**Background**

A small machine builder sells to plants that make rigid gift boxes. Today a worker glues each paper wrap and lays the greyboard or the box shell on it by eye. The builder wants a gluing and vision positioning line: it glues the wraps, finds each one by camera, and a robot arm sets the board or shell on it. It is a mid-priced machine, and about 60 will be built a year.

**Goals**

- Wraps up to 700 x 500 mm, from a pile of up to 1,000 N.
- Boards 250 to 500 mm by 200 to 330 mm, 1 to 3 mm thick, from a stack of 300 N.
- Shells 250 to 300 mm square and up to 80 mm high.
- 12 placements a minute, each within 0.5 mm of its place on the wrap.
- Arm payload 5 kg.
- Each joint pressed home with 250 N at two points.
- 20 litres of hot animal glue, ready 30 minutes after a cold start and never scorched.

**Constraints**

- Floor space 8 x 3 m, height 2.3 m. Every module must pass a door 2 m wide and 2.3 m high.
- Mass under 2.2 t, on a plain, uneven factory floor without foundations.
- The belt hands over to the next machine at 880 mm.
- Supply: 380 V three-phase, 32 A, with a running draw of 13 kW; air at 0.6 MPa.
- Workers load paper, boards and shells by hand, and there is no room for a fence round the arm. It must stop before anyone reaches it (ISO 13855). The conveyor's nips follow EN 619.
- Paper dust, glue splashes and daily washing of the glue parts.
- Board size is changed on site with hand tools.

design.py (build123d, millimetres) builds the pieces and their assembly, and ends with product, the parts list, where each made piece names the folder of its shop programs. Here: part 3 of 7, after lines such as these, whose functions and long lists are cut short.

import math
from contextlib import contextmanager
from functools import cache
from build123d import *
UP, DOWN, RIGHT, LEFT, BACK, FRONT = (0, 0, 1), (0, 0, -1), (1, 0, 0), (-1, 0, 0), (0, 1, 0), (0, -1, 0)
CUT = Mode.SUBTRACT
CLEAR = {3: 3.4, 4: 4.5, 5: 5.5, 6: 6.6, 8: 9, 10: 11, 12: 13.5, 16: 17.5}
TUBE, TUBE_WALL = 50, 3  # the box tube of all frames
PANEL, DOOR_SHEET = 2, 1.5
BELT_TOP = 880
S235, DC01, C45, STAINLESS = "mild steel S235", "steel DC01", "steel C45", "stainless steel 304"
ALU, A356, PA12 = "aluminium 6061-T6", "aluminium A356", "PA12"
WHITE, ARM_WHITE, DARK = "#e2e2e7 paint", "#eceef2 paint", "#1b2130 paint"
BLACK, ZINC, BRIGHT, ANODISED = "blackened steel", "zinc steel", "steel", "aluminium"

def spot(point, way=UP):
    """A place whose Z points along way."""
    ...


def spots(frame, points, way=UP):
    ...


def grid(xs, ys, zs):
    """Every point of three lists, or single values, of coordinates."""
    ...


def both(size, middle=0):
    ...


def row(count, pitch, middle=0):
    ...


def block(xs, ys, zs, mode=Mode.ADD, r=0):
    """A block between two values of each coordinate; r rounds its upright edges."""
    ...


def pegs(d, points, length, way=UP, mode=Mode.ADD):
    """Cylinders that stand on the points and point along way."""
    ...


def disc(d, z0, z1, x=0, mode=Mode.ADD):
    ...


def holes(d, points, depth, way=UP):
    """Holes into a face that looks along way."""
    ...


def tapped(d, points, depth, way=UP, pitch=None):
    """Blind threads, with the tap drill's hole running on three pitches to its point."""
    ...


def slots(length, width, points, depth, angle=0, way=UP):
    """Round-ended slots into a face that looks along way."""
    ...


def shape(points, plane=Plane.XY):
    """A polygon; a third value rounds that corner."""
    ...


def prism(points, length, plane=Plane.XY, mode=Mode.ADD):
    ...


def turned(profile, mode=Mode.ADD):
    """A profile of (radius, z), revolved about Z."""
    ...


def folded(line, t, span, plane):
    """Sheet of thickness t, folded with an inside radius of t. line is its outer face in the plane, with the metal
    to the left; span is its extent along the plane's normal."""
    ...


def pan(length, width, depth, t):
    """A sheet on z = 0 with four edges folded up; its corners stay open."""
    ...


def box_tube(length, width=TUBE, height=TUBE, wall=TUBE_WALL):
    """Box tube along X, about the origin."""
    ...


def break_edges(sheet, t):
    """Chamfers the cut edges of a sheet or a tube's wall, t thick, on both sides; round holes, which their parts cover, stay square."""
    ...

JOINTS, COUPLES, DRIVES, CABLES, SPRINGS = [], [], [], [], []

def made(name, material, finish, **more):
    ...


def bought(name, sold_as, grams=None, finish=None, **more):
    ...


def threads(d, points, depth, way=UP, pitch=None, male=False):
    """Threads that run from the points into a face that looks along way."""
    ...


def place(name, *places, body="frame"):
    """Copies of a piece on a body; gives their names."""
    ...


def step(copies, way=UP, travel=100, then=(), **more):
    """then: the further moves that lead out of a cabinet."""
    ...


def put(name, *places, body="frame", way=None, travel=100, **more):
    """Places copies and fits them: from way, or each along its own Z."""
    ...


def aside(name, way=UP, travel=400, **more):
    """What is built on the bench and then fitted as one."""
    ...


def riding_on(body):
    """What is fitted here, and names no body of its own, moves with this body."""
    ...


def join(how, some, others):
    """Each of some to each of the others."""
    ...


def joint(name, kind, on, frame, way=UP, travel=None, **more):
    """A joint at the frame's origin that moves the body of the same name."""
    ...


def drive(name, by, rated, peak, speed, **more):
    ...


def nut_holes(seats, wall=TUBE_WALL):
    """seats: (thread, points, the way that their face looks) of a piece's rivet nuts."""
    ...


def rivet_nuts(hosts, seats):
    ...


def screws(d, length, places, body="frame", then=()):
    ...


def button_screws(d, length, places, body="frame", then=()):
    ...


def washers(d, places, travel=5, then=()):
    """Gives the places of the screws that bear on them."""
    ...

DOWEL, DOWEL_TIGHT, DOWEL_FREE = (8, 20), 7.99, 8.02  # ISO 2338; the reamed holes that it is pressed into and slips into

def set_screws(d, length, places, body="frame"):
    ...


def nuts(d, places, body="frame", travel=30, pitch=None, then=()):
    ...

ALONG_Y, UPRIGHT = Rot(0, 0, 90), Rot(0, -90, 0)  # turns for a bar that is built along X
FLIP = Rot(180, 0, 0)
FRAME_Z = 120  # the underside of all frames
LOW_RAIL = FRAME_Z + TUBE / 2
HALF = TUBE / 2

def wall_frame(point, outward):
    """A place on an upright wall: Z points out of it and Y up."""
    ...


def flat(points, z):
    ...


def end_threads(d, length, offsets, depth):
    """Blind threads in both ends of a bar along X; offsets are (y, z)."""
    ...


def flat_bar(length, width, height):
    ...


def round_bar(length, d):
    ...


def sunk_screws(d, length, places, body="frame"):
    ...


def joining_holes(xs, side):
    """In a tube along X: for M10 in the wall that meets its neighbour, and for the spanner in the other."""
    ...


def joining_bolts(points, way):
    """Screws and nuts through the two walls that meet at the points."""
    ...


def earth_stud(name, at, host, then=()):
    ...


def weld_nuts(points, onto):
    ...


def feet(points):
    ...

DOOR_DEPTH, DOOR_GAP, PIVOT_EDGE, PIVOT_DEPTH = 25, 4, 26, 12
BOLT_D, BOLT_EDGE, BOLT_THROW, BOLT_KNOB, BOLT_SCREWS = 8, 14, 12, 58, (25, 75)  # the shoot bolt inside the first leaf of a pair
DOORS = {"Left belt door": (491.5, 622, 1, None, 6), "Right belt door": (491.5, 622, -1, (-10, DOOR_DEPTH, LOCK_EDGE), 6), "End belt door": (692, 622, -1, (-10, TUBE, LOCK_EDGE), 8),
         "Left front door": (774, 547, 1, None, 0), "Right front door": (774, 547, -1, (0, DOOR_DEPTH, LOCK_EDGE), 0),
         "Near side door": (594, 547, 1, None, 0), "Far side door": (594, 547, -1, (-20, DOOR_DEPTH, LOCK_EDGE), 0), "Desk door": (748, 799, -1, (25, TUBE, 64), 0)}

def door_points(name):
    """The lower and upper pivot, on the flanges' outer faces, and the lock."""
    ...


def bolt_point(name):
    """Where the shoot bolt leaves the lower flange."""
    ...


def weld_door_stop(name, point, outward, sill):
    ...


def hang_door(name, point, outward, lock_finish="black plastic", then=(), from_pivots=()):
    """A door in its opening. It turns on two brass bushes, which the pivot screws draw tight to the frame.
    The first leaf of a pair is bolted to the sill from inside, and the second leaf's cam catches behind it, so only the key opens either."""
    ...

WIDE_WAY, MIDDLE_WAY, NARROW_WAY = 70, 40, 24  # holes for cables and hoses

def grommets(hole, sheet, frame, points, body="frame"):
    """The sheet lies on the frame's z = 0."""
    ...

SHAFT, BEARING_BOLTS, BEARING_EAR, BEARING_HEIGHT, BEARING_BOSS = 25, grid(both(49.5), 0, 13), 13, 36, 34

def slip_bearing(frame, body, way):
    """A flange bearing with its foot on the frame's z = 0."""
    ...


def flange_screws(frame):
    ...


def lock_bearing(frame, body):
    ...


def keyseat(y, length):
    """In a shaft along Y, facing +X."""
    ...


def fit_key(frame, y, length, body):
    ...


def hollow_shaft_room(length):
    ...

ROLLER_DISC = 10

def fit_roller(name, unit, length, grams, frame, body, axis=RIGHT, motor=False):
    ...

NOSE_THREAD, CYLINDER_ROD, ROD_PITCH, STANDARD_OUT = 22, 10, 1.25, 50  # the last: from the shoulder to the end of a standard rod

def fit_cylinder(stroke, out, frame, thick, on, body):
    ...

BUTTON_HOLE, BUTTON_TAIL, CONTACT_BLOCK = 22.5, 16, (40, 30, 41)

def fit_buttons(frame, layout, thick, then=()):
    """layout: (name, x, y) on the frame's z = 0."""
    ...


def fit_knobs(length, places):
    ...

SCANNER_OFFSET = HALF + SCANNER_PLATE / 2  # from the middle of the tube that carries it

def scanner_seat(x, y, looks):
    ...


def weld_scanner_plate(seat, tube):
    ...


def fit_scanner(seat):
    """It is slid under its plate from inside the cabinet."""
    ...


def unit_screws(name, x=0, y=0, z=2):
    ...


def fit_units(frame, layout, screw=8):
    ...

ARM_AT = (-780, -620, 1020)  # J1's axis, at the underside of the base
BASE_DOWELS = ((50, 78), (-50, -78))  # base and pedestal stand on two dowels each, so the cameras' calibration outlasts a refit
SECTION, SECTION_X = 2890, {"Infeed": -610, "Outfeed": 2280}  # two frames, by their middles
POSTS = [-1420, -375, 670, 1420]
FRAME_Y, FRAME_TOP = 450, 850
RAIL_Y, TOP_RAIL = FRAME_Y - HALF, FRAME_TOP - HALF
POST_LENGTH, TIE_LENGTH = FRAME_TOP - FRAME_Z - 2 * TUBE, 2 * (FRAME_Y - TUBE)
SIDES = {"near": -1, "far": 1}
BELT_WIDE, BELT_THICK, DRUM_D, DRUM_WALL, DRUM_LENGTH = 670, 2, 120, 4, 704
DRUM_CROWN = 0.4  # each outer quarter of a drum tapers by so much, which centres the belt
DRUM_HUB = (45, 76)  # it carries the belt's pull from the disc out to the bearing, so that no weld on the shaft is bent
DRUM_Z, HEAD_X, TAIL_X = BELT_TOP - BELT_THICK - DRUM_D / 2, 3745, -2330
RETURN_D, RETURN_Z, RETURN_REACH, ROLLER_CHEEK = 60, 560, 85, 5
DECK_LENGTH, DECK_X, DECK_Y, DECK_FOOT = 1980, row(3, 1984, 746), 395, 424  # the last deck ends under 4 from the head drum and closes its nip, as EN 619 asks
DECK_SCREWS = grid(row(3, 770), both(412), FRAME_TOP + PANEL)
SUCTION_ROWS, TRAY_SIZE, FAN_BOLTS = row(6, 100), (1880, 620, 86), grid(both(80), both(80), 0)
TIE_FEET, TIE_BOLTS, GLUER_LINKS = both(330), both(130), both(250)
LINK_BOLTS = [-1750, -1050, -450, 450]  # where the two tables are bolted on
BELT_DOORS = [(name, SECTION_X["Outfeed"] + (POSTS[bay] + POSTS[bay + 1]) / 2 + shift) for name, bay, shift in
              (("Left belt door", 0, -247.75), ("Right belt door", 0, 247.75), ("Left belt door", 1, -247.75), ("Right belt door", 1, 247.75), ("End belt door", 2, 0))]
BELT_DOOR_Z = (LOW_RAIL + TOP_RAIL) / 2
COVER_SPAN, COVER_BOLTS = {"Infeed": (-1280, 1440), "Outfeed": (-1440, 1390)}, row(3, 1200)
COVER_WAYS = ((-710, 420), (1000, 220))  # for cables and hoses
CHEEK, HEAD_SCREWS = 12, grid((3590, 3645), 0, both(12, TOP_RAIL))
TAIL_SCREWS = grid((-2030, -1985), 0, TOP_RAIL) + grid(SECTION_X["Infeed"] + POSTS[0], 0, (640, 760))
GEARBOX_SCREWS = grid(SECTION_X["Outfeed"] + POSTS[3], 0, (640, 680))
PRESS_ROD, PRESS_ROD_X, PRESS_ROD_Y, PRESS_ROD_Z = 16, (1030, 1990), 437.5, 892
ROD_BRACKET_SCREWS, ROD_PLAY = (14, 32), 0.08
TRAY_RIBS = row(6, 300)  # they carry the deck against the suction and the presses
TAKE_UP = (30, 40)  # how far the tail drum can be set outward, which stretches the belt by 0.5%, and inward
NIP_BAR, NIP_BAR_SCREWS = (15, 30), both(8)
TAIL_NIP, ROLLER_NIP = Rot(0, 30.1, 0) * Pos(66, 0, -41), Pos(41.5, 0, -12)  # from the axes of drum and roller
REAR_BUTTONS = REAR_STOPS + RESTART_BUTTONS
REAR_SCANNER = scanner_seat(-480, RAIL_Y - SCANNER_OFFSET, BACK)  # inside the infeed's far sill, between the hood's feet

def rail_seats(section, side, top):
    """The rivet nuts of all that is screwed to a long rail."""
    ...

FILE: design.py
def make_rail(section, side, top):
    with BuildPart() as rail:
        box_tube(SECTION)
        nut_holes(rail_seats(section, side, top))
        if (section, side, top) == ("Infeed", "near", False):
            joining_holes([x - SECTION_X[section] for x in LINK_BOLTS], -1)
        if (section, side, top) == ("Outfeed", "near", False):
            holes(BOLT_D + 1, [(x - bolt_point(name)[0] - SECTION_X[section], PIVOT_DEPTH - HALF, HALF) for name, x in BELT_DOORS if not DOORS[name][3]], TUBE_WALL)
        if section == "Outfeed" and top:  # room for the tip of a head bearing's screw
            holes(CLEAR[12], [(HEAD_X + BEARING_BOLTS[0][0] - SECTION_X[section], -SIDES[side] * HALF, DRUM_Z - TOP_RAIL)], TUBE_WALL, (0, -SIDES[side], 0))
    return rail.part


def rail_name(section, side, top):
    return "Far sill" if side == "far" and not top else f"{section} {side} {'rail' if top else 'sill'}"


POST_SEATS = {name: [(d, [(z - (LOW_RAIL + TOP_RAIL) / 2, HALF, 0) for _, _, z in points], BACK)] for name, d, points in (("Tail post", 8, TAIL_SCREWS[2:]), ("Head post", 6, GEARBOX_SCREWS))}
LINK_SEATS, TERMINAL_SEATS = [(6, grid(GLUER_LINKS, 0, HALF), UP)], [(4, [(y, x, z) for x, y, z in unit_screws("Belt terminals", z=HALF)], UP)]
FAN_SEATS = [(5, FAN_BOLTS, DOWN)]


@cache
def make_drilled_post(name):
    with BuildPart() as post:
        box_tube(POST_LENGTH)
        nut_holes(POST_SEATS[name])
    return post.part


@cache
def make_foot_tie():
    with BuildPart() as tie:
        box_tube(TIE_LENGTH)
        holes(CLEAR[16], grid(TIE_FEET, 0, -HALF), TUBE_WALL, DOWN)
        joining_holes(TIE_BOLTS, 1)
        nut_holes(LINK_SEATS + TERMINAL_SEATS)
    return tie.part


@cache
def make_roller_cheek():
    with BuildPart() as cheek:  # the roller's axis is the origin, the post lies toward +X
        prism([(-56, -32, 12), (RETURN_REACH + 12, -75), (RETURN_REACH + 12, 40), (-56, 16, 12)], ROLLER_CHEEK)
        holes(CLEAR[8], [(0, 0, ROLLER_CHEEK)], ROLLER_CHEEK)
        holes(CLEAR[6], [(-ROLLER_NIP.position.X, ROLLER_NIP.position.Z + z, ROLLER_CHEEK) for z in NIP_BAR_SCREWS], ROLLER_CHEEK)  # used at the first roller
    return cheek.part


@cache
def make_nip_bar(length):
    with BuildPart() as bar:
        flat_bar(length, *NIP_BAR)
        end_threads(6, length, [(0, z) for z in NIP_BAR_SCREWS], 17)
    return bar.part


@cache
def make_back_cover(section):
    with BuildPart() as cover:
        block(COVER_SPAN[section], (FRAME_Z + 4, FRAME_TOP - 4), (0, DOOR_SHEET))
        holes(CLEAR[6], grid(COVER_BOLTS, (LOW_RAIL, TOP_RAIL), DOOR_SHEET), DOOR_SHEET)
        slots(110, 12, grid([x + s for x in both(800) for s in row(3, 140)], row(4, 36, 300), DOOR_SHEET), DOOR_SHEET)
        holes(MIDDLE_WAY, flat(COVER_WAYS, DOOR_SHEET), DOOR_SHEET)
        if section == "Outfeed":
            holes(BUTTON_HOLE, [(x, z, DOOR_SHEET) for _, x, z in REAR_BUTTONS], DOOR_SHEET)
        break_edges(cover, DOOR_SHEET)
    return cover.part


END_GUARD, GUARD_WINGS = (FRAME_Z + TUBE, 618), (BELT_WIDE / 2 + 8, 750)  # the wings close the gaps beside the belt
GUARD_LIP = (20, 57)  # length and lean: it stands square to the returning belt and ends 4 from it, as EN 619 asks


@cache
def make_end_guard():
    (low, high), (inner, top) = END_GUARD, GUARD_WINGS
    rise, reach = polar(*GUARD_LIP)
    with BuildPart() as guard:
        folded([(high + rise, PANEL - reach), (high, PANEL), (low, PANEL)], PANEL, both(inner - PANEL), Plane.YZ)
        block(both(TIE_LENGTH / 2), (low, high - 4 * PANEL), (0, PANEL))
        for side in (-1, 1):
            prism([(side * inner, low), (side * TIE_LENGTH / 2, low), (side * TIE_LENGTH / 2, top), (side * inner, top, 8)], PANEL)
        break_edges(guard, PANEL)
    return guard.part


@cache
def make_suction_deck():
    top = BELT_TOP - BELT_THICK - FRAME_TOP
    with BuildPart() as deck:
        folded([(DECK_FOOT, PANEL), (DECK_Y, PANEL), (DECK_Y, top), (-DECK_Y, top), (-DECK_Y, PANEL), (-DECK_FOOT, PANEL)], PANEL, both(DECK_LENGTH / 2), Plane.YZ)
        slots(570, 14, grid(row(3, 600), SUCTION_ROWS, top), PANEL)
        holes(CLEAR[6], flat(DECK_SCREWS, PANEL), PANEL)
        break_edges(deck, PANEL)
    return deck.part


@cache
def make_suction_tray():
    with BuildPart() as tray:
        pan(*TRAY_SIZE, PANEL)
        holes(120, [(0, 0, PANEL)], PANEL)
        nut_holes(FAN_SEATS, PANEL)
    return tray.part


@cache
def make_tray_rib():
    half, height = TRAY_SIZE[1] / 2 - PANEL - 0.5, TRAY_SIZE[2] - PANEL
    with BuildPart() as rib:
        prism([(6 - half, 0), (half - 6, 0), (half, 6), (half, height), (-half, height), (-half, 6)], PANEL)
        slots(150, 44, grid(row(3, 195), height / 2, PANEL), PANEL)
    return rib.part


@cache
def make_fan():
    """Hangs by its inlet flange, z = 0."""
    with BuildPart() as fan:
        block(both(92), both(92), (-4, 0), r=10)
        disc(130, -50, -4)
        pegs(290, [(-14, 27, -140)], 90)
        block((0, 200), (95, 172), (-140, -50))
        disc(120, -205, -140)
        disc(118, -130, 0, mode=CUT)
        block((0, 200), (99, 168), (-136, -54), CUT)
        disc(215, -136, -54, mode=CUT)
        holes(CLEAR[5], FAN_BOLTS, 4)
    return fan.part


RETURN_ROLLERS = [(SECTION_X["Infeed"] + POSTS[0] + RETURN_REACH, RETURN_Z), (SECTION_X["Outfeed"] + POSTS[0] + RETURN_REACH, RETURN_Z - RETURN_D - BELT_THICK - 0.02),
                  (SECTION_X["Outfeed"] + POSTS[3] - RETURN_REACH, RETURN_Z)]


def belt_loop(wheels, grow):
    """The outline round wheels (x, z, radius), listed anticlockwise."""
    leaves = []
    for (x0, z0, r0), (x1, z1, r1) in zip(wheels, wheels[1:] + wheels[:1]):
        leaves.append(math.degrees(math.atan2(z1 - z0, x1 - x0) - math.acos((r0 - r1) / math.hypot(x1 - x0, z1 - z0))))
    on = lambda k, angle: Vector(wheels[k % len(wheels)][:2]) + Vector(polar(wheels[k % len(wheels)][2] + grow, angle))
    with BuildSketch(Plane.XZ) as outline:
        with BuildLine():
            for k, angle in enumerate(leaves):
                ThreePointArc(on(k, leaves[k - 1]), on(k, leaves[k - 1] + (angle - leaves[k - 1]) % 360 / 2), on(k, angle))
                Line(on(k, angle), on(k + 1, angle))
        make_face()
    return outline.sketch


@cache
def make_suction_belt():
    wheels = [(TAIL_X, DRUM_Z, DRUM_D / 2), (*RETURN_ROLLERS[0], RETURN_D / 2), (*RETURN_ROLLERS[2], RETURN_D / 2), (HEAD_X, DRUM_Z, DRUM_D / 2)]
    with BuildPart() as belt:
        extrude(belt_loop(wheels, BELT_THICK), BELT_WIDE / 2, both=True)
        extrude(belt_loop(wheels, 0.01), BELT_WIDE / 2, both=True, mode=CUT)
        # The belt is punched at a pitch of 50 all round; only every fourth row is drawn
        holes(5, grid(row(30, 200, DECK_X[1]), SUCTION_ROWS, BELT_TOP) + grid(row(27, 200, DECK_X[1] + 100), SUCTION_ROWS, RETURN_Z - RETURN_D / 2), BELT_THICK + 0.1)
    return belt.part


GEARBOX_Y, GEARBOX_WIDTH = FRAME_Y + 8, 104
HEAD_SHAFT, TAIL_SHAFT, HEAD_KEY = (TUBE + CHEEK + 2 - FRAME_Y, GEARBOX_Y + GEARBOX_WIDTH), both(FRAME_Y - 2), (GEARBOX_Y + 55, 63)


@cache
def make_drum_shaft(driven):
    y0, y1 = HEAD_SHAFT if driven else TAIL_SHAFT
    with BuildPart() as shaft:
        pegs(SHAFT, [(0, y0, 0)], y1 - y0, BACK)
        if driven:
            keyseat(*HEAD_KEY)
    return shaft.part


def drum_profile():
    r, half = DRUM_D / 2, DRUM_LENGTH / 2
    return [(r - DRUM_CROWN, -half), (r, -half / 2), (r, half / 2), (r - DRUM_CROWN, half)]

@cache
def make_drum_tube():
    bore = DRUM_D / 2 - DRUM_WALL
    with BuildPart() as tube:
        revolve(shape([(bore, DRUM_LENGTH / 2), (bore, -DRUM_LENGTH / 2), *drum_profile()]), Axis.Y)
    return tube.part


@cache
def make_drum_hub():
    (d, length), bore = DRUM_HUB, SHAFT / 2 + 0.03
    with BuildPart() as hub:
        turned([(bore + 0.5, 0), (d / 2 - 1, 0), (d / 2, 1), (d / 2, length - 1), (d / 2 - 1, length), (bore + 0.5, length), (bore, length - 0.5), (bore, 0.5)])
    return hub.part


@cache
def make_head_cheek():
    with BuildPart() as cheek:  # the drum's axis is the origin
        prism([(-172, -36, 5), (20, -36), (66, -16, 12), (66, 16, 12), (30, 30), (-172, 30, 5)], CHEEK)
        holes(SHAFT + 5, [(0, 0, CHEEK)], CHEEK)
        holes(12, flat(BEARING_BOLTS, CHEEK), CHEEK)
        holes(CLEAR[6], [(x - HEAD_X, z - DRUM_Z, CHEEK) for x, _, z in HEAD_SCREWS], CHEEK)
    return cheek.part


# Outside each tail plate a knob in a lug presses on an anchor of the frame; the two tension and track the belt.
JACK_ANCHOR, JACK_LUG, JACK_KNOB, JACK_OUT = (42, 70, 12), (20, 60, 40), 110, 45
ANCHOR_AT = (SECTION_X["Infeed"] + POSTS[0], 700)
JACK_TIP = ANCHOR_AT[0] - JACK_ANCHOR[0] / 2


@cache
def make_tail_plate():
    outward, inward = TAKE_UP
    end, notch = 390, JACK_TIP - TAIL_X - inward - 4
    with BuildPart() as plate:  # the drum's axis is the origin
        prism([(-68, -200, 10), (end, -200, 10), (end, 32), (-68, 40, 20)], CHEEK)
        holes(12, flat(BEARING_BOLTS, CHEEK), CHEEK)
        holes(CLEAR[6], [(p.X, p.Z, CHEEK) for p in [(TAIL_NIP * Pos(0, 0, z)).position for z in NIP_BAR_SCREWS]], CHEEK)
        for screws_in_slot in (TAIL_SCREWS[:2], TAIL_SCREWS[2:3], TAIL_SCREWS[3:]):
            (first, _, z), (last, _, _) = screws_in_slot[0], screws_in_slot[-1]
            slots(last - first + outward + inward + CLEAR[8], CLEAR[8], [((first + last + outward - inward) / 2 - TAIL_X, z - DRUM_Z, CHEEK)], CHEEK)
        block((notch, end + 20), both(JACK_ANCHOR[2], ANCHOR_AT[1] - DRUM_Z), (0, CHEEK), CUT, r=6)
        break_edges(plate, CHEEK)
    return plate.part


@cache
def make_jack_lug():
    thick, reach, height = JACK_LUG
    with BuildPart() as lug:
        block(both(thick / 2), both(height / 2), (0, reach))
        holes(10, [(thick / 2, 0, JACK_OUT)], thick, RIGHT)
    return lug.part


@cache
def make_jack_anchor():
    width, reach, thick = JACK_ANCHOR
    with BuildPart() as anchor:
        prism([(-width / 2, 0), (width / 2, 0), (width / 2, reach, 10), (-width / 2, reach, 3)], thick, Plane.XY.offset(-thick / 2))
    return anchor.part


@cache
def make_belt_gearmotor():
    """Right-angle gearbox and servo; Z is the output's axis, Y points down."""
    with BuildPart() as case:
        block(both(58), (-58, 92), (0, GEARBOX_WIDTH), r=12)
        block((-120, -58), (-10, 110), (0, GEARBOX_WIDTH + 10), r=8)
        block((-320, -120), (-15, 115), (0, 130), r=14)
        pegs(96, [(-320, 50, 65)], 34, LEFT)
        pegs(28, [(-280, 115, 65)], 26, BACK)
        block((-66, -24), (60, 196), (FRAME_Y - GEARBOX_Y, 0))
        hollow_shaft_room(GEARBOX_WIDTH)
        holes(CLEAR[6], [(x - HEAD_X, DRUM_Z - z, 0) for x, _, z in GEARBOX_SCREWS], GEARBOX_Y - FRAME_Y)
    return case.part


def weld_section(section):
    x0, posts, rails = SECTION_X[section], {}, {}
    sills = {side: put(made(rail_name(section, side, False), S235, WHITE), Pos(x0, out * RAIL_Y, LOW_RAIL)) for side, out in SIDES.items()}
    ties = put(made("Foot tie", S235, WHITE), *[Pos(x0 + x, 0, LOW_RAIL) * Rot(0, 0, -90 if x == POSTS[-1] else 90) for x in POSTS])
    join("weld", ties, sills["near"] + sills["far"])
    for side, out in SIDES.items():
        for k, x in enumerate(POSTS):
            kind = "Tail post" if (section, k) == ("Infeed", 0) else "Head post" if (section, side, k) == ("Outfeed", "far", 3) else "Post"
            posts[side, k] = put(made(kind, S235, WHITE), Pos(x0 + x, out * RAIL_Y, (LOW_RAIL + TOP_RAIL) / 2) * Rot(0, 0, 90 - 90 * out) * UPRIGHT, way=UP)
        own = [posts[side, k][0] for k in range(len(POSTS))]
        rails[side] = put(made(rail_name(section, side, True), S235, WHITE), Pos(x0, out * RAIL_Y, TOP_RAIL))
        join("weld", own, sills[side] + rails[side])
    for x, z in RETURN_ROLLERS:
        for (side, k), post in posts.items():
            if abs(reach := x0 + POSTS[k] - x) == RETURN_REACH:
                y = SIDES[side] * (FRAME_Y - TUBE - ROLLER_CHEEK / 2)
                join("weld", put(made("Roller cheek", S235, WHITE), wall_frame((x, y, z), FRONT if reach > 0 else BACK) * Pos(0, 0, -ROLLER_CHEEK / 2), way=(0, -SIDES[side], 0)), post)
    if section == "Infeed":
        for side, out in SIDES.items():
            at = Pos(ANCHOR_AT[0], out * FRAME_Y, ANCHOR_AT[1]) * Rot(90 - 90 * out, 0, 0)
            join("weld", put(made("Jack anchor", S235, WHITE), at, way=(0, out, 0)), posts[side, 0])
        weld_scanner_plate(REAR_SCANNER, sills["far"])
    else:
        join("weld", put(made("End guard", DC01, DARK), wall_frame((x0 + SECTION / 2 - 8, 0, 0), RIGHT)), posts["near", 3] + posts["far", 3] + ties[3:])
        for name, x in BELT_DOORS[::2]:
            weld_door_stop(name, (x, -FRAME_Y, BELT_DOOR_Z), FRONT, sills["near"])
    earth_stud(section, Pos(x0 + POSTS[1], -200, FRAME_Z + TUBE), ties[1:2])
    standing = [0, 2] if section == "Infeed" else [0, 2, 3]
    points = grid([x0 + POSTS[k] for k in standing], TIE_FEET, FRAME_Z)
    weld_nuts(points, [ties[k] for k in standing for _ in TIE_FEET])
    for side in SIDES:
        rivet_nuts(sills[side], rail_seats(section, side, False))
        rivet_nuts(rails[side], rail_seats(section, side, True))
    if section == "Infeed":
        rivet_nuts(posts["near", 0] + posts["far", 0], POST_SEATS["Tail post"])
        rivet_nuts(ties[:1], LINK_SEATS)
        rivet_nuts(ties[1:2], TERMINAL_SEATS)
    else:
        rivet_nuts(posts["far", 3], POST_SEATS["Head post"])
    feet(points)


def fit_return_roller(k):
    x, z = RETURN_ROLLERS[k]
    tube = fit_roller("Return roller", "conveyor roller 60 x 770, tapped axle", TIE_LENGTH - 2 * ROLLER_CHEEK, (1100, 2300), Pos(x, 0, z) * ALONG_Y, f"return roller {k + 1}")[1]
    screws(8, 16, [spot((x, out * (FRAME_Y - TUBE), z), (0, out, 0)) for out in SIDES.values()])
    return tube


def fit_nip_bar(name, length, at, wall, screw):
    """Between two walls, inside the belt's loop."""
    frame = at * ALONG_Y
    put(made(name, S235, ZINC), frame, way=RIGHT)
    for side in (-1, 1):
        screws(6, screw, spots(frame, grid(side * (length / 2 + wall), 0, NIP_BAR_SCREWS), (side, 0, 0)))


def fit_drum(name, x, body):
    """A drum with its bearings and side plates; gives its tube."""
    frame, head = Pos(x, 0, DRUM_Z), name == "Head"
    face = FRAME_Y - TUBE - CHEEK if head else FRAME_Y
    shaft = put(made(f"{name} shaft", S235, BRIGHT), frame, body=body)
    hubs = put(made("Drum hub", S235, ZINC), *[frame * spot((0, out * (face - BEARING_HEIGHT - 1 - DRUM_HUB[1]), 0), (0, out, 0)) for out in SIDES.values()], body=body, travel=400)
    join("weld", hubs, shaft)  # at their inner ends only; all welds of the drum are TIG
    tube = put(made("Drum tube", S235, ZINC), frame, body=body, way=BACK, travel=1000)
    for hub, out in zip(hubs, SIDES.values()):
        join("weld", put(made("Drum disc", S235, ZINC), frame * spot((0, out * (DRUM_LENGTH / 2 - ROLLER_DISC - 3), 0), (0, out, 0)), body=body, travel=400), [hub] + tube)
    for out in SIDES.values():
        seat = wall_frame((x, out * face, DRUM_Z), (0, -out, 0))
        with aside(f"{name} bearing {out}", (0, out, 0), 220):
            plate = put(made("Head cheek" if head else "Tail plate", S235, DARK), wall_frame((x, out * (face + CHEEK / 2) + CHEEK / 2, DRUM_Z), FRONT))
            if not head:
                lug = wall_frame((JACK_TIP - JACK_KNOB + TAKE_UP[0] + JACK_LUG[0] / 2, out * (face + CHEEK), ANCHOR_AT[1]), (0, out, 0))
                join("weld", put(made("Jack lug", S235, DARK), lug), plate)
            slip_bearing(seat, body, UP)
            flange_screws(seat)
        lock_bearing(seat, body)
    joint(body, "hinge", "frame", frame, BACK)
    return tube


def fit_conveyor():
    weld_section("Infeed")
    rollers = [fit_return_roller(0)]
    fit_nip_bar("Roller nip bar", TIE_LENGTH - 2 * ROLLER_CHEEK, Pos(RETURN_ROLLERS[0][0], 0, RETURN_ROLLERS[0][1]) * ROLLER_NIP, ROLLER_CHEEK, 20)
    fit_units(Pos(SECTION_X["Infeed"] + POSTS[1], 0, FRAME_Z + TUBE), {"Belt terminals": (0, 0)}, 12)
    fit_scanner(REAR_SCANNER)
    with aside("outfeed frame", RIGHT):
        weld_section("Outfeed")
        rollers += [fit_return_roller(1), fit_return_roller(2)]
        for name, x in BELT_DOORS:
            hang_door(name, (x, -FRAME_Y, BELT_DOOR_Z), FRONT)
    joining_bolts(grid(SECTION_X["Outfeed"] - SECTION / 2, TIE_BOLTS, LOW_RAIL), RIGHT)
    with aside("head drum", RIGHT, 260):
        head = fit_drum("Head", HEAD_X, "belt")
    with aside("tail drum", LEFT, 200):
        tail = fit_drum("Tail", TAIL_X, "tail drum")
        fit_nip_bar("Drum nip bar", 2 * FRAME_Y, Pos(TAIL_X, 0, DRUM_Z) * TAIL_NIP, CHEEK, 25)
    for out in SIDES.values():
        screws(6, 25, spots(Pos(0, out * (FRAME_Y - TUBE - CHEEK), 0), HEAD_SCREWS, (0, -out, 0)))
        screws(8, 35, washers(8, spots(Pos(0, out * (FRAME_Y + CHEEK), 0), TAIL_SCREWS, (0, out, 0))))
    fit_knobs(JACK_KNOB, spots(Pos(), grid(JACK_TIP, both(FRAME_Y + CHEEK + JACK_OUT), ANCHOR_AT[1]), LEFT))
    for x in DECK_X:
        floor = Pos(x, 0, BELT_TOP - BELT_THICK - PANEL - TRAY_SIZE[2])
        with aside(f"suction box {x}", UP, 350):
            tray = put(made("Suction tray", STAINLESS, "stainless steel"), floor)
            join("weld", put(made("Tray rib", STAINLESS, "stainless steel"), *[floor * wall_frame((u - PANEL / 2, 0, PANEL), RIGHT) for u in TRAY_RIBS], way=UP), tray)
            deck = put(made("Suction deck", STAINLESS, "stainless steel"), Pos(x, 0, FRAME_TOP))
            join("weld", tray, deck)  # stitch welded; the sealant in the tray's corners is left out
            rivet_nuts(tray, FAN_SEATS)
            put(bought("Fan", "centrifugal suction fan 380 V 370 W", 7500, "grey paint"), floor, way=DOWN)
            screws(5, 16, spots(floor * Pos(0, 0, -4), FAN_BOLTS, DOWN))
        button_screws(6, 16, spots(Pos(x, 0, 0), DECK_SCREWS))
    belt = put(bought("Suction belt", "perforated polyurethane conveyor belt 670 x 2, spliced endless", 18200, "#c4d2d0 plastic", material="TPU"), Pos(), in_place="wound")[0]
    COUPLES.extend({"follows": body, "drive": "belt", "between": [copy, head[0]], "belt": belt, **({"crossed": True} if body == "return roller 2" else {})}
                   for body, copy in zip(("tail drum", "return roller 1", "return roller 2", "return roller 3"), tail + rollers))
    for section, x in SECTION_X.items():
        with aside(f"{section} cover", BACK, 60):
            put(made(f"{section} cover", DC01, WHITE), wall_frame((x, FRAME_Y + DOOR_SHEET, 0), FRONT))
            if section == "Outfeed":
                fit_buttons(wall_frame((x, FRAME_Y + DOOR_SHEET, 0), BACK), [(name, -u, z) for name, u, z in REAR_BUTTONS], DOOR_SHEET)
        grommets(MIDDLE_WAY, DOOR_SHEET, wall_frame((x, FRAME_Y + DOOR_SHEET, 0), FRONT), flat(COVER_WAYS, 0))
        button_screws(6, 16, spots(Pos(x, FRAME_Y + DOOR_SHEET, 0), grid(COVER_BOLTS, 0, (LOW_RAIL, TOP_RAIL)), BACK))
    fit_key(Pos(HEAD_X, 0, DRUM_Z), *HEAD_KEY, "belt")
    unit, seat = "servo gearmotor 380 V 1.5 kW, right-angle planetary gearbox 10:1, hollow shaft 25", spot((HEAD_X, GEARBOX_Y, DRUM_Z), BACK)
    motor = step(place(bought("Belt gearmotor", unit, 15000, "light grey paint"), seat) + place(bought("Belt gearmotor output", unit, 1500, BRIGHT), seat, body="belt"), BACK, 120)
    screws(6, 20, spots(Pos(0, GEARBOX_Y, 0), GEARBOX_SCREWS, BACK))
    drive("belt", motor, 60, 150, 960)


# ================================================================ Press bridge

BRIDGE_X, BRIDGE_TOP, PROFILE = 1570, 1310, (80, 40)
SLIDER, SLIDER_PLATE = (140, 40, 44), 12
POST_FOOT = PRESS_ROD_Z + SLIDER[2] / 2 + SLIDER_PLATE
BRIDGE_POST, BRIDGE_BEAM = BRIDGE_TOP - PROFILE[1] - POST_FOOT, 2 * PRESS_ROD_Y + PROFILE[1]
PRESS_X, PRESS_Y, PRESS_STROKE, PRESS_OUT, PRESS_ARM = 1495, both(145), 200, 140, 12
PRESS_BLOCK, PRESS_PAD, PAD_LENGTH = (60, 50, 80), 12, 80  # both pads stay within a board of 360 x 345, clear of the glue
PAD_MOUNT = (20, 20)  # two rubber mounts let a pad tilt, so that work which lies off its middle doesn't bend the piston rod
PAD_FACE = 8  # sponge rubber; at full stroke it would stand 3 below the belt, so it presses the thinnest board
PROFILE_SCREWS = both(20)


@cache
def make_press_rod():
    with BuildPart() as rod:
        round_bar(PRESS_ROD_X[1] - PRESS_ROD_X[0], PRESS_ROD - ROD_PLAY)
    return rod.part


@cache
def make_rod_bracket():
    """The rod ends at x = 0 and runs toward +X."""
    axis = PRESS_ROD_Z - FRAME_TOP
    with BuildPart() as bracket:
        prism([(-42, 0), (20, 0), (20, axis + 20, 3), (0, axis + 20, 3), (0, 10, 3), (-42, 10)], 20, Plane.XZ.offset(-10))
        holes(PRESS_ROD, [(20, 0, axis)], 20, RIGHT)
        holes(6, [(10, 0, axis + 20)], 20)
        holes(CLEAR[6], grid([-s for s in ROD_BRACKET_SCREWS], 0, 10), 10)
    return bracket.part


@cache
def make_bridge_slider():
    length, width, height = SLIDER
    with BuildPart() as slider:
        flat_bar(*SLIDER)
        holes(PRESS_ROD, [(length / 2, 0, 0)], length, RIGHT)
        holes(10, [(-50, -width / 2, 0)], width / 2, FRONT)
        holes(6, grid(both(58), 0, height / 2), height / 2)
    return slider.part


@cache
def make_slider_plate():
    with BuildPart() as plate:
        block(both(SLIDER[0] / 2 + 4), both(24), (0, SLIDER_PLATE), r=4)
        holes(CLEAR[6], grid(both(58) + PROFILE_SCREWS, 0, SLIDER_PLATE), SLIDER_PLATE)
        holes(11, grid(PROFILE_SCREWS, 0, 0), 6.5, DOWN)
    return plate.part


def slot_profile(length):
    """Aluminium slot profile 80 x 40, slot 8, along Z."""
    with BuildSketch() as section:
        Rectangle(*PROFILE)
        Rectangle(16, 28, mode=CUT)
        with Locations(*[Pos(x, side * PROFILE[1] / 2) * Rot(0, 0, 90 - 90 * side) for x in PROFILE_SCREWS for side in (-1, 1)],
                       *[Pos(side * PROFILE[0] / 2, 0) * Rot(0, 0, -90 * side) for side in (-1, 1)]):
            Polygon((-4, 0), (-4, -4), (-9, -4), (-9, -7), (-4, -12), (4, -12), (9, -7), (9, -4), (4, -4), (4, 0), align=None, mode=CUT)
    extrude(section.sketch, length)


@cache
def make_bridge_post():
    with BuildPart() as post:
        slot_profile(BRIDGE_POST)
        tapped(6, grid(PROFILE_SCREWS, 0, 0), 18, DOWN)
        tapped(6, grid(PROFILE_SCREWS, 0, BRIDGE_POST), 18)
    return post.part


@cache
def make_bridge_beam():
    with BuildPart() as beam:
        slot_profile(BRIDGE_BEAM)
        holes(CLEAR[6], grid(PROFILE_SCREWS, 8, both(PRESS_ROD_Y, BRIDGE_BEAM / 2)), 16, BACK)
        holes(11, grid(PROFILE_SCREWS, PROFILE[1] / 2, both(PRESS_ROD_Y, BRIDGE_BEAM / 2)), 18, BACK)
    return beam.part


@cache
def make_profile_cap():
    with BuildPart() as cap:
        block(both(PROFILE[0] / 2), both(PROFILE[1] / 2), (0, 4), r=3)
        block(both(8), both(14), (-8, 0))
    return cap.part


@cache
def make_slot_nut():
    with BuildPart() as nut:
        prism([(-7, 0), (-7, -2.9), (-3.5, -6.5), (3.5, -6.5), (7, -2.9), (7, 0)], 20, Plane.XZ.offset(-10))
        holes(6, [(0, 0, 0)], 7)
    return nut.part


@cache
def make_press_arm():
    with BuildPart() as arm:  # the cylinder's axis is the origin
        block((-26, BRIDGE_X - PRESS_X + PROFILE[0] / 2), both(26), (0, PRESS_ARM), r=8)
        holes(NOSE_THREAD + 0.5, [(0, 0, PRESS_ARM)], PRESS_ARM)
        holes(CLEAR[6], grid([BRIDGE_X - PRESS_X + x for x in PROFILE_SCREWS], 0, PRESS_ARM), PRESS_ARM)
    return arm.part


@cache
def make_press_block():
    length, width, height = PRESS_BLOCK
    with BuildPart() as ram:
        block(both(length / 2), both(width / 2), (0, height))
        tapped(CYLINDER_ROD, [(0, 0, height)], 20, pitch=ROD_PITCH)
        tapped(6, grid(both(18), 0, 0), 15, DOWN)
    return ram.part


@cache
def make_pad_mount():
    d, height = PAD_MOUNT
    with BuildPart() as mount:  # rubber and end plates in one
        disc(d, -height, 0)
        disc(6, 0, 12)
        holes(6, [(0, 0, -height)], 9, DOWN)
    return mount.part


@cache
def make_pad_face():
    with BuildPart() as face:
        block(both(PAD_LENGTH / 2), both(PRESS_BLOCK[1] / 2), (-PAD_FACE, 0), r=8)
        holes(14, grid(both(18), 0, 0), PAD_FACE)
    return face.part


@cache
def make_press_pad():
    with BuildPart() as pad:
        block(both(PAD_LENGTH / 2), both(PRESS_BLOCK[1] / 2), (0, PRESS_PAD), r=8)
        with Locations(*spots(Pos(), grid(both(18), 0, 0), DOWN)):
            CounterSinkHole(CLEAR[6] / 2, 1.12 * 6, counter_sink_angle=90)
    return pad.part


def fit_bridge_leg(out):
    """A post on its slider, the rod that it runs on, and the knob that clamps it there."""
    at = Pos(BRIDGE_X, out * PRESS_ROD_Y, PRESS_ROD_Z)
    with riding_on("bridge"):
        put(made("Slider plate", ALU, "#8a8478 paint"), at * Pos(0, 0, SLIDER[2] / 2))
        put(made("Bridge post", "aluminium 6063-T6", ANODISED), Pos(BRIDGE_X, out * PRESS_ROD_Y, POST_FOOT))
        screws(6, 20, spots(at, grid(PROFILE_SCREWS, 0, SLIDER[2] / 2 + 6.5), DOWN))
        put(made("Bridge slider", ALU, ANODISED), at * Rot(0, 0, 90 + 90 * out), way=DOWN)
        screws(6, 20, spots(at, grid(both(58), 0, SLIDER[2] / 2 + SLIDER_PLATE)))
    put(made("Press rod", C45, "chrome"), Pos(sum(PRESS_ROD_X) / 2, out * PRESS_ROD_Y, PRESS_ROD_Z), way=RIGHT, travel=700)
    for x, way, turn in zip(PRESS_ROD_X, (LEFT, RIGHT), (0, 180)):
        bracket = Pos(x, out * PRESS_ROD_Y, FRAME_TOP) * Rot(0, 0, turn)
        put(made("Rod bracket", ALU, ANODISED), bracket, way=way, travel=30)
        set_screws(6, 10, [bracket * Pos(10, 0, PRESS_ROD_Z - FRAME_TOP + (PRESS_ROD - ROD_PLAY) / 2 + 10)])
    with riding_on("bridge"):  # the knob is eased by a quarter turn to slide the bridge, and is listed with it
        fit_knobs(20, [at * spot((50 * out, out * (PRESS_ROD - ROD_PLAY) / 2, 0), (0, out, 0))])


def fit_press_head(k, y):
    body, top = f"press {k + 1}", Pos(PRESS_X, y, BRIDGE_TOP + PRESS_ARM)
    bolts = grid([BRIDGE_X + x for x in PROFILE_SCREWS], y, BRIDGE_TOP)
    put(bought("Slot nut", "T-slot nut 8 M6", 9, ZINC, threads=threads(6, [(0, 0, 0)], 6.5)), *spots(Pos(0, 0, -4), bolts), way=BACK if k else FRONT, travel=330)
    put(made("Press arm", ALU, ANODISED), top * Pos(0, 0, -PRESS_ARM))
    screws(6, 25, washers(6, spots(Pos(0, 0, PRESS_ARM), bolts)))
    fit_cylinder(PRESS_STROKE, PRESS_OUT, top, PRESS_ARM, "bridge", body)
    ram = top * Pos(0, 0, 15 - PRESS_OUT - PRESS_BLOCK[2])
    nuts(10, [ram * Pos(0, 0, PRESS_BLOCK[2] + 5) * FLIP], body, 25, ROD_PITCH)
    put(made("Press block", ALU, ANODISED, threads=threads(CYLINDER_ROD, [(0, 0, PRESS_BLOCK[2])], 20, pitch=ROD_PITCH)), ram, body=body, way=DOWN, travel=20)
    ends = threads(6, [(0, 0, 12)], 12, male=True) + threads(6, [(0, 0, -PAD_MOUNT[1])], 9, DOWN)
    put(bought("Pad mount", "rubber-metal mount 20 x 20, M6 stud and M6 socket, 75 N/mm", 18, "black rubber", threads=ends), *spots(ram, grid(both(18), 0, 0)), body=body, way=DOWN, travel=20)
    under = ram * Pos(0, 0, -PAD_MOUNT[1] - PRESS_PAD)
    pad = put(made("Press pad", ALU, ANODISED), under, body=body, way=DOWN, travel=20)
    sunk_screws(6, 20, spots(under, grid(both(18), 0, 0), DOWN), body)
    face = bought("Press pad face", f"self-adhesive sponge rubber strip 50 x 8, {PAD_LENGTH} long", PAD_LENGTH // 10, "light grey rubber", material="foam")
    join("glue", put(face, under, body=body, way=DOWN, travel=20), pad)


def fit_press():
    ends = [x + way * (20 + SLIDER[0] / 2) - BRIDGE_X for x, way in zip(PRESS_ROD_X, (1, -1))]
    joint("bridge", "slide", "frame", Pos(BRIDGE_X, 0, PRESS_ROD_Z), RIGHT, ends, holds_by=["Knob 20-1", "Press rod-1"])
    with aside("press bridge"):
        for out in SIDES.values():
            with aside(f"bridge leg {out}"):
                fit_bridge_leg(out)
        with riding_on("bridge"):
            beam = put(made("Bridge beam", "aluminium 6063-T6", ANODISED), wall_frame((BRIDGE_X, BRIDGE_BEAM / 2, BRIDGE_TOP - PROFILE[1] / 2), FRONT), way=UP)
            screws(6, 35, spots(Pos(BRIDGE_X, 0, BRIDGE_TOP - 18), grid(PROFILE_SCREWS, both(PRESS_ROD_Y), 0)))
            for k, y in enumerate(PRESS_Y):
                fit_press_head(k, y)
            join("press", put(bought("Profile cap", "end cap for slot profile 80 x 40", 12, "black plastic", material="PA6"),
                              *[wall_frame((BRIDGE_X, out * BRIDGE_BEAM / 2, BRIDGE_TOP - PROFILE[1] / 2), (0, out, 0)) for out in SIDES.values()], travel=15), beam)
    screws(6, 25, spots(Pos(), grid([x + way * s for x, way in zip(PRESS_ROD_X, (-1, 1)) for s in ROD_BRACKET_SCREWS], both(PRESS_ROD_Y), FRAME_TOP + 10)))

# ================================================================ Station cabinet and board table

STATION_X, STATION_FRONT, STATION_RAIL = 885, -2000, 750  # outer faces; the middle of the upper ring
RING_X, RING_Y = STATION_X - PANEL - HALF, (STATION_FRONT + PANEL + HALF, -FRAME_Y - HALF)
RING_LONG, RING_SHORT, RING_MIDDLE = 2 * (STATION_X - PANEL), RING_Y[1] - RING_Y[0] - TUBE, sum(RING_Y) / 2
STATION_LEG, DOOR_Z = STATION_RAIL - LOW_RAIL - TUBE, (STATION_RAIL + LOW_RAIL) / 2
BEARERS, BEARER_FEET, BEARER_SCREWS = both(600), both(400), row(3, 620)
FRONT_DOORS, SIDE_DOORS = (("Left front door", -389), ("Right front door", 389)), (("Near side door", -1489), ("Far side door", -891))
LEDGE = ((STATION_FRONT, 779), (-1925, 829))  # the sloping face with the buttons
LEDGE_BUTTONS = [("Green button", -780, 0), ("White button", -65, 0), ("White button", 0, 0), ("White button", 65, 0), ("Stop button", 780, 0)]
TOP_PLATE, GUARD_X, GUARD_Y, GUARD_TOP, GUARD_INNER = 8, 862, (-1900, -780), 947, 755
STATION_TOP = STATION_RAIL + HALF + TOP_PLATE
TABLE_THICK, TABLE_X, TABLE_Y, TABLE_SLOTS = 6, 785, (-1880, -770), row(11, 130)
TABLE_TOP = GUARD_TOP + TABLE_THICK
TABLE_SCREWS = grid(both(772), row(3, 480, sum(GUARD_Y) / 2 + 6), TABLE_TOP)
LANE_X, PUSH_STROKE, PUSHER_Y = -325, 500, -1700  # the lane that the arm picks from
FINGER = ((-130, 100), 15)  # tail and tip, width; drawn back, the tip stands 5 behind a board of 375
FINGERS, PUSH_RAILS = both(65, LANE_X), both(180, LANE_X)
RAIL_SPAN, RAIL_SCREWS, MODULE_SCREWS = (-1790, -1110), row(3, 300, -1450), grid(both(50, LANE_X), (-1780, -1120), 0)
PUSH_BEAM_Z, RISER = STATION_TOP + 80, (44, 50, 50)
GATE_Y, GATE_POST_X, GATE_TOP, GATE_BAR_Z, GATES = -1200, 735, 1250, 1025, (-315, -185, -15, 160, 275)
GATE_SCREWS, GATE_SET = both(14), 1.25
BOARD_WIDTH, BOARD_PLAY = 360, 0.4  # the size that the lane is set to; slots and rows of holes give 160 to 600
LANE_FACES = both((BOARD_WIDTH + BOARD_PLAY) / 2, -345)
GUIDE_THICK = 20  # of all acetal guides
UPRIGHT_BAR, GUIDE_FOOT, GAUGE = (40, 25, 320), (200, 60, 10), (480, 190, GUIDE_THICK)
UPRIGHTS = ((-710, -1470, 1), (LANE_FACES[0] - UPRIGHT_BAR[0] / 2, -1275, -1), (550, -1510, 1), (625, -1275, 1))  # x, y and the side of each foot's screws
GAUGE_AT = (LANE_FACES[1] + GAUGE[0] / 2, -1460)
GAUGE_SCREWS = grid(both(130, 65), GAUGE_AT[1], 0)
GAUGE_HOLES = [(x + shift, y, 0) for x, y, _ in GAUGE_SCREWS for shift in row(3, 110)]
FENCE, FENCE_Y, SET_SLOT = (140, 90, 10), -828, 70  # the last: the slots of the fence and the lane guides
FENCE_HOLES, FENCE_SCREWS = grid(both(45, LANE_X), row(3, 60, -850), 0), grid(both(45, LANE_X), -790, 0)
STACK_STOP = Pos(LANE_X, PUSHER_Y + 115, 0) * Rot(0, 0, -90)  # it holds the stack while the fingers run back
BOARD_SENSOR, SENSOR_THREAD, SENSOR_LENGTH = (LANE_X, -1050), 12, 50  # it looks up through the deck
DECK_POSTS, DECK_POST_D = grid((-560, -85, 560), (-1620, -1150, -830), 0), 20  # they keep the deck level with the pusher
FINGER_SHIM, FINGER_PROUD, FINGER_SEAT = 1, 0.8, 25  # a finger is lifted out through the deck, and shimmed to take one board of 1 to 3
LANE_GUIDE, LANE_GUIDE_Y, LANE_FOOT, LANE_EARS = (340, 20, 30), -1005, (110, 10), both(135)
LANE_GUIDES = ((LANE_FACES[0], -605), (LANE_FACES[1], -105), (205, 145), (445, 505))  # x of each guide's face and of its screws
LANE_SCREWS = grid([x for _, x in LANE_GUIDES], [LANE_GUIDE_Y + y for y in LANE_EARS], 0)
LANE_HOLES = grid(row(4, 60, LANE_X - 250) + row(4, 60, LANE_X + 250), [LANE_GUIDE_Y + y for y in LANE_EARS], 0) + LANE_SCREWS[4:]
PEDESTAL_TUBE, PEDESTAL_WALL, PEDESTAL_PLATE, PEDESTAL_BOLTS = 120, 6, 12, grid(both(78, ARM_AT[0]), both(78, ARM_AT[1]), 0)
PEDESTAL_DOWELS = [(-y, x) for x, y in BASE_DOWELS]
SHELF_Y, SHELF, SHELF_EDGE = (-1900, -1130), 4, 36
STATION_UNITS = {"Arm controller": (-330, -1350), "Vision computer": (90, -1350), "Valve island": (400, -1350), "Guard relay": (-90, -1280),
                 "Station terminals": (-330, -1700), "Station inputs": (-140, -1700), "Roller driver": (-30, -1700), "Pusher drive": (60, -1700)}
PUMP_AT, PUMP_BOLTS = (250, -1700), grid(both(60), both(56), 0)
REGULATOR_AT, TRUNK_WAY = (-STATION_X, -1890, 500), (-845, 215)  # the trunk cable's way through the side panels
AIR_WAY = (REGULATOR_AT[1] + 110, REGULATOR_AT[2])
FRONT_SCANNER = scanner_seat(BEARERS[0] - SCANNER_OFFSET, -1710, FRONT)  # beside the left bearer, in front of its foot


def pivot_seats(doors, middle, way):
    return [(5, [(at - door_points(name)[0][0][0] - middle, PIVOT_DEPTH - PANEL - HALF, way[2] * HALF) for name, at in doors], way)]


def bolt_hole(doors, middle):
    name, at = doors[0]
    holes(BOLT_D + 1, [(at - bolt_point(name)[0] - middle, PIVOT_DEPTH - PANEL - HALF, HALF)], TUBE_WALL)


def bearer_seats(count):
    return [(6, grid(BEARER_SCREWS[:count], 0, HALF), UP)]


PEDESTAL_SEATS = [(8, [(y - RING_MIDDLE, 0, HALF) for _, y, _ in PEDESTAL_BOLTS[:2]], UP)]
GUARD_SEATS = [(6, grid(TABLE_SCREWS[-1][0], row(3, 480), GUARD_TOP), UP)]
PUMP_SEATS = [(6, [(x + PUMP_AT[0], y + PUMP_AT[1], SHELF) for x, y, _ in PUMP_BOLTS], UP)]


@cache
def make_front_rail():
    with BuildPart() as rail:
        box_tube(RING_LONG)
        nut_holes(pivot_seats(FRONT_DOORS, 0, UP) + pivot_seats(FRONT_DOORS, 0, DOWN))
        bolt_hole(FRONT_DOORS, 0)
    return rail.part


@cache
def make_rear_rail():
    with BuildPart() as rail:
        box_tube(RING_LONG)
        joining_holes(LINK_BOLTS[2:], 1)
    return rail.part


@cache
def make_side_rail():
    with BuildPart() as rail:
        box_tube(RING_SHORT)
        nut_holes(pivot_seats(SIDE_DOORS, RING_MIDDLE, UP) + pivot_seats(SIDE_DOORS, RING_MIDDLE, DOWN))
        bolt_hole(SIDE_DOORS, RING_MIDDLE)
    return rail.part


@cache
def make_arm_rail():
    with BuildPart() as rail:  # two of them carry the pedestal
        box_tube(RING_SHORT)
        nut_holes(PEDESTAL_SEATS)
    return rail.part


@cache
def make_bearer():
    with BuildPart() as bearer:
        box_tube(RING_SHORT)
        holes(CLEAR[16], grid(BEARER_FEET, 0, -HALF), TUBE_WALL, DOWN)
        nut_holes(bearer_seats(3))
        holes(CLEAR[10], [(HOOD_POST_Y[0] - RING_MIDDLE, BEARERS[1] - HOOD_POST_X[1] - POST_BOLTS[0], HALF)], TUBE_WALL)  # room for a screw of the hood's post
    return bearer.part


LEDGE_WAY = Vector(0, LEDGE[0][1] - LEDGE[1][1], LEDGE[1][0] - LEDGE[0][0]).normalized()
LEDGE_MIDDLE = spot((0, *[a + 0.62 * (b - a) for a, b in zip(*LEDGE)]), tuple(LEDGE_WAY))  # high enough for the contact blocks to clear the front rail


@cache
def make_front_panel():
    with BuildPart() as panel:
        folded([(GUARD_Y[0] + 12, LEDGE[1][1]), LEDGE[1], LEDGE[0], (STATION_FRONT, FRAME_Z)], PANEL, both(STATION_X - PANEL), Plane.YZ)
        block(both(780), both(5, STATION_FRONT), (LOW_RAIL + HALF, STATION_RAIL - HALF), CUT)
        holes(BUTTON_HOLE, [(LEDGE_MIDDLE * Pos(x, y, 0)).position for _, x, y in LEDGE_BUTTONS], PANEL + 0.1, tuple(LEDGE_WAY))
        break_edges(panel, PANEL)
    return panel.part


@cache
def make_station_side(doors):
    with BuildPart() as panel:  # X is the line's Y, Y is height
        prism([(STATION_FRONT, FRAME_Z), (-FRAME_Y, FRAME_Z), (-FRAME_Y, LEDGE[1][1]), LEDGE[1], LEDGE[0]], PANEL)
        if doors:
            block((SIDE_DOORS[0][1] - 301, SIDE_DOORS[1][1] + 301), (LOW_RAIL + HALF, STATION_RAIL - HALF), (0, PANEL), CUT)
        else:
            holes(CLEAR[5], grid(both(20, REGULATOR_AT[1]), REGULATOR_AT[2], PANEL), PANEL)
            holes(WIDE_WAY, [(*AIR_WAY, PANEL)], PANEL)
            holes(WIDE_WAY, [(*TRUNK_WAY, PANEL)], PANEL)
        break_edges(panel, PANEL)
    return panel.part

@cache
def make_side_guard():
    with BuildPart() as guard:
        folded([(STATION_X - PANEL, LEDGE[1][1]), (GUARD_X, LEDGE[1][1]), (GUARD_X, GUARD_TOP), (GUARD_INNER, GUARD_TOP)], PANEL, both((GUARD_Y[1] - GUARD_Y[0] - 12) / 2), Plane.XZ)
        nut_holes(GUARD_SEATS, PANEL)
        break_edges(guard, PANEL)
    return guard.part


@cache
def make_front_guard():
    with BuildPart() as guard:
        folded([(GUARD_Y[0] + 45, GUARD_TOP), (GUARD_Y[0], GUARD_TOP), (GUARD_Y[0], LEDGE[1][1])], PANEL, both(GUARD_X), Plane.YZ)
        for side in (-1, 1):
            block((side * (GUARD_INNER - 0.5), side * STATION_X), (GUARD_Y[0] + 11.5, GUARD_Y[1]), both(5, GUARD_TOP), CUT)
        break_edges(guard, PANEL)
    return guard.part


@cache
def make_button_label(count):
    with BuildPart() as label:
        block(both(32.5 * count + 4), both(30), (0, 1), r=4)
        holes(BUTTON_HOLE, grid(row(count, 65), 0, 1), 1)
        break_edges(label, 1)
    return label.part


HOOD_X, HOOD_Y, HOOD_POST = (-1680, 710), (-562, 590), 80
HOOD_POST_X = (HOOD_X[0] + PANEL + HOOD_POST / 2, HOOD_X[1] - PANEL - HOOD_POST / 2)
HOOD_POST_Y = (HOOD_Y[0] + PANEL + HOOD_POST / 2, HOOD_Y[1] - PANEL - HOOD_POST / 2)
POST_BOLTS, POST_WAY_Y = both(62), HOOD_POST_Y[0] - 4


@cache
def make_top_plate():
    with BuildPart() as plate:
        block(both(STATION_X - PANEL - 1), (GUARD_Y[0] + 20, -FRAME_Y - 2), (0, TOP_PLATE))
        block((-60, 540), (-1800, -620), (0, TOP_PLATE), CUT, r=30)
        block((660, 800), (-1800, -700), (0, TOP_PLATE), CUT, r=30)
        block((-800, -660), (-1800, -790), (0, TOP_PLATE), CUT, r=30)
        holes(CLEAR[6], grid(BEARERS, [RING_MIDDLE + y for y in BEARER_SCREWS], TOP_PLATE), TOP_PLATE)
        holes(5, grid(PUSH_RAILS, RAIL_SCREWS, TOP_PLATE), TOP_PLATE)
        holes(6, flat(MODULE_SCREWS + DECK_POSTS, TOP_PLATE), TOP_PLATE)
        holes(CLEAR[8], flat(PEDESTAL_BOLTS, TOP_PLATE), TOP_PLATE)
        holes(DOWEL_TIGHT, [(ARM_AT[0] + x, ARM_AT[1] + y, TOP_PLATE) for x, y in PEDESTAL_DOWELS], TOP_PLATE)
        holes(8, grid([HOOD_POST_X[1] + x for x in POST_BOLTS], HOOD_POST_Y[0], TOP_PLATE), TOP_PLATE)
        holes(40, [(HOOD_POST_X[1], POST_WAY_Y, TOP_PLATE), (*ARM_AT[:2], TOP_PLATE)], TOP_PLATE)  # cable ways
        break_edges(plate, TOP_PLATE)
    return plate.part


@cache
def make_shelf():
    with BuildPart() as shelf:
        folded([(SHELF_Y[0], SHELF_EDGE), (SHELF_Y[0], 0), (SHELF_Y[1], 0), (SHELF_Y[1], SHELF_EDGE)], SHELF, both(BEARERS[1] + HALF), Plane.YZ)
        holes(CLEAR[6], grid(BEARERS, [RING_MIDDLE + y for y in BEARER_SCREWS[:2]], SHELF), SHELF)
        holes(4, [p for name, at in STATION_UNITS.items() for p in unit_screws(name, *at, SHELF)], SHELF)
        nut_holes(PUMP_SEATS, SHELF)
        break_edges(shelf, SHELF)
    return shelf.part


@cache
def make_vacuum_pump():
    with BuildPart() as pump:
        block(both(75), both(68), (0, 8), r=6)
        block(both(45), both(30), (8, 40))
        pegs(130, [(-110, 0, 110)], 190, RIGHT)
        pegs(40, [(0, 0, 30)], 30)
        pegs(150, [(80, 0, 110)], 120, RIGHT)
        block(both(40, -20), both(35), (160, 205), r=6)
        pegs(50, [(140, 0, 170)], 80)  # filter
        holes(CLEAR[6], flat(PUMP_BOLTS, 8), 8)
    return pump.part


@cache
def make_air_regulator():
    """Z points out of the wall, Y up."""
    with BuildPart() as regulator:
        block(both(32), both(30), (0, 100), r=6)
        pegs(56, [(0, 30, 62)], 75, BACK)
        pegs(54, [(0, -30, 62)], 130, FRONT)
        pegs(40, [(32, 0, 62)], 16, RIGHT)
        holes(5, grid(both(20), 0, 0), 12, DOWN)
    return regulator.part


@cache
def make_guide_rail():
    with BuildPart() as rail:  # of its holes, at a pitch of 60, only the three in use are drawn
        prism([(-10, 0), (10, 0), (10, 8), (7, 11), (10, 14), (10, 17.5), (-10, 17.5), (-10, 14), (-7, 11), (-10, 8)], RAIL_SPAN[1] - RAIL_SPAN[0], Plane.XZ.offset(-RAIL_SPAN[1]))
        holes(CLEAR[5], grid(0, RAIL_SCREWS, 17.5), 17.5)
        holes(9.5, grid(0, RAIL_SCREWS, 17.5), 8.5)
    return rail.part


RISER_BOLTS = grid(both(16), both(18), 0)


@cache
def make_guide_block():
    with BuildPart() as carriage:
        block(both(22), both(38), (4.6, 30))
        prism([(-10.05, 0), (10.05, 0), (10.05, 8), (7.05, 11), (10.05, 14), (10.05, 17.6), (-10.05, 17.6), (-10.05, 14), (-7.05, 11), (-10.05, 8)], 80, Plane.XZ.offset(-40), CUT)
        holes(5, flat(RISER_BOLTS, 30), 6)
    return carriage.part


@cache
def make_riser():
    with BuildPart() as riser:
        block(both(RISER[0] / 2 + 3), both(RISER[1] / 2), (0, RISER[2]))
        holes(CLEAR[5], flat(RISER_BOLTS, RISER[2]), RISER[2])
    return riser.part


@cache
def make_pusher_module():
    with BuildPart() as module:
        block(both(40), (-1850, -1020), (0, 60))
        block(both(12), (PUSHER_Y - 60, PUSHER_Y + 60 + PUSH_STROKE), (45, 60), CUT)
        block(both(24), (PUSHER_Y - 60, PUSHER_Y + 60 + PUSH_STROKE), (20, 45), CUT)
        for y in (MODULE_SCREWS[0][1], MODULE_SCREWS[1][1]):
            block(both(58), both(15, y), (0, 8))
        block((40, 200), both(30, -1055), (2, 62), r=4)  # servo
        holes(CLEAR[6], [(x - LANE_X, y, 8) for x, y, _ in MODULE_SCREWS], 8)
    return module.part


@cache
def make_pusher_carriage():
    with BuildPart() as carriage:
        block(both(23.95), both(60), (20.05, 44.95))
        block(both(11), both(60), (44.95, 62))
        block(both(40), both(60), (62, 80))
        holes(6, grid(both(28), both(30), 80), 14)
    return carriage.part


@cache
def make_pusher_beam():
    with BuildPart() as beam:
        block(both(210), both(60), (0, 10), r=8)
        holes(CLEAR[5], [(x + side * 180, y, 10) for side in (-1, 1) for x, y, _ in RISER_BOLTS], 10)
        holes(CLEAR[6], grid(both(28), both(30), 10), 10)
        holes(6, grid([x - LANE_X for x in FINGERS], both(40), 10), 10)
    return beam.part


@cache
def make_pusher_finger():
    ((tail, tip), width), top = FINGER, TABLE_TOP + FINGER_PROUD - PUSH_BEAM_Z - 10 - FINGER_SHIM
    with BuildPart() as finger:  # the ramp at its tail slips back under the stack
        prism([(-60, 0), (60, 0), (tip, top - 20), (tip, top), (tail + 30, top), (tail, top - 3), (tail, top - 20)], width, Plane.XZ.offset(-width / 2))
        holes(CLEAR[6], grid(both(40), 0, top), top)
        holes(11, grid(both(40), 0, top), top - FINGER_SEAT)
    return finger.part


@cache
def make_finger_shim():
    with BuildPart() as shim:
        block(both(60), both(FINGER[1] / 2), (0, FINGER_SHIM))
        holes(CLEAR[6], grid(both(40), 0, FINGER_SHIM), FINGER_SHIM)
    return shim.part


@cache
def make_deck_post():
    with BuildPart() as post:
        disc(DECK_POST_D, 0, GUARD_TOP - STATION_TOP)
        tapped(6, [(0, 0, 0)], 15, DOWN)
        tapped(6, [(0, 0, GUARD_TOP - STATION_TOP)], 17)
    return post.part


@cache
def make_board_sensor():
    with BuildPart() as sensor:
        disc(SENSOR_THREAD, -SENSOR_LENGTH, -0.5)
    return sensor.part


GUIDE_FEET = [Pos(x, y, 0) * Rot(0, 0, 90 - 90 * side) for x, y, side in UPRIGHTS] + [STACK_STOP]
FOOT_PAIR, FOOT_PITCH = (55, 115), 30
FOOT_ROWS = {1: row(10, FOOT_PITCH, 70), 4: row(9, FOOT_PITCH, -5)}  # the stack's upright and its stop are moved along these to suit a board
FOOT_SCREWS = [tuple((foot * Pos(s, 0, 0)).position) for foot in GUIDE_FEET for s in FOOT_PAIR]
FOOT_HOLES = [tuple((foot * Pos(s, 0, 0)).position) for k, foot in enumerate(GUIDE_FEET) for s in FOOT_ROWS.get(k, FOOT_PAIR)]
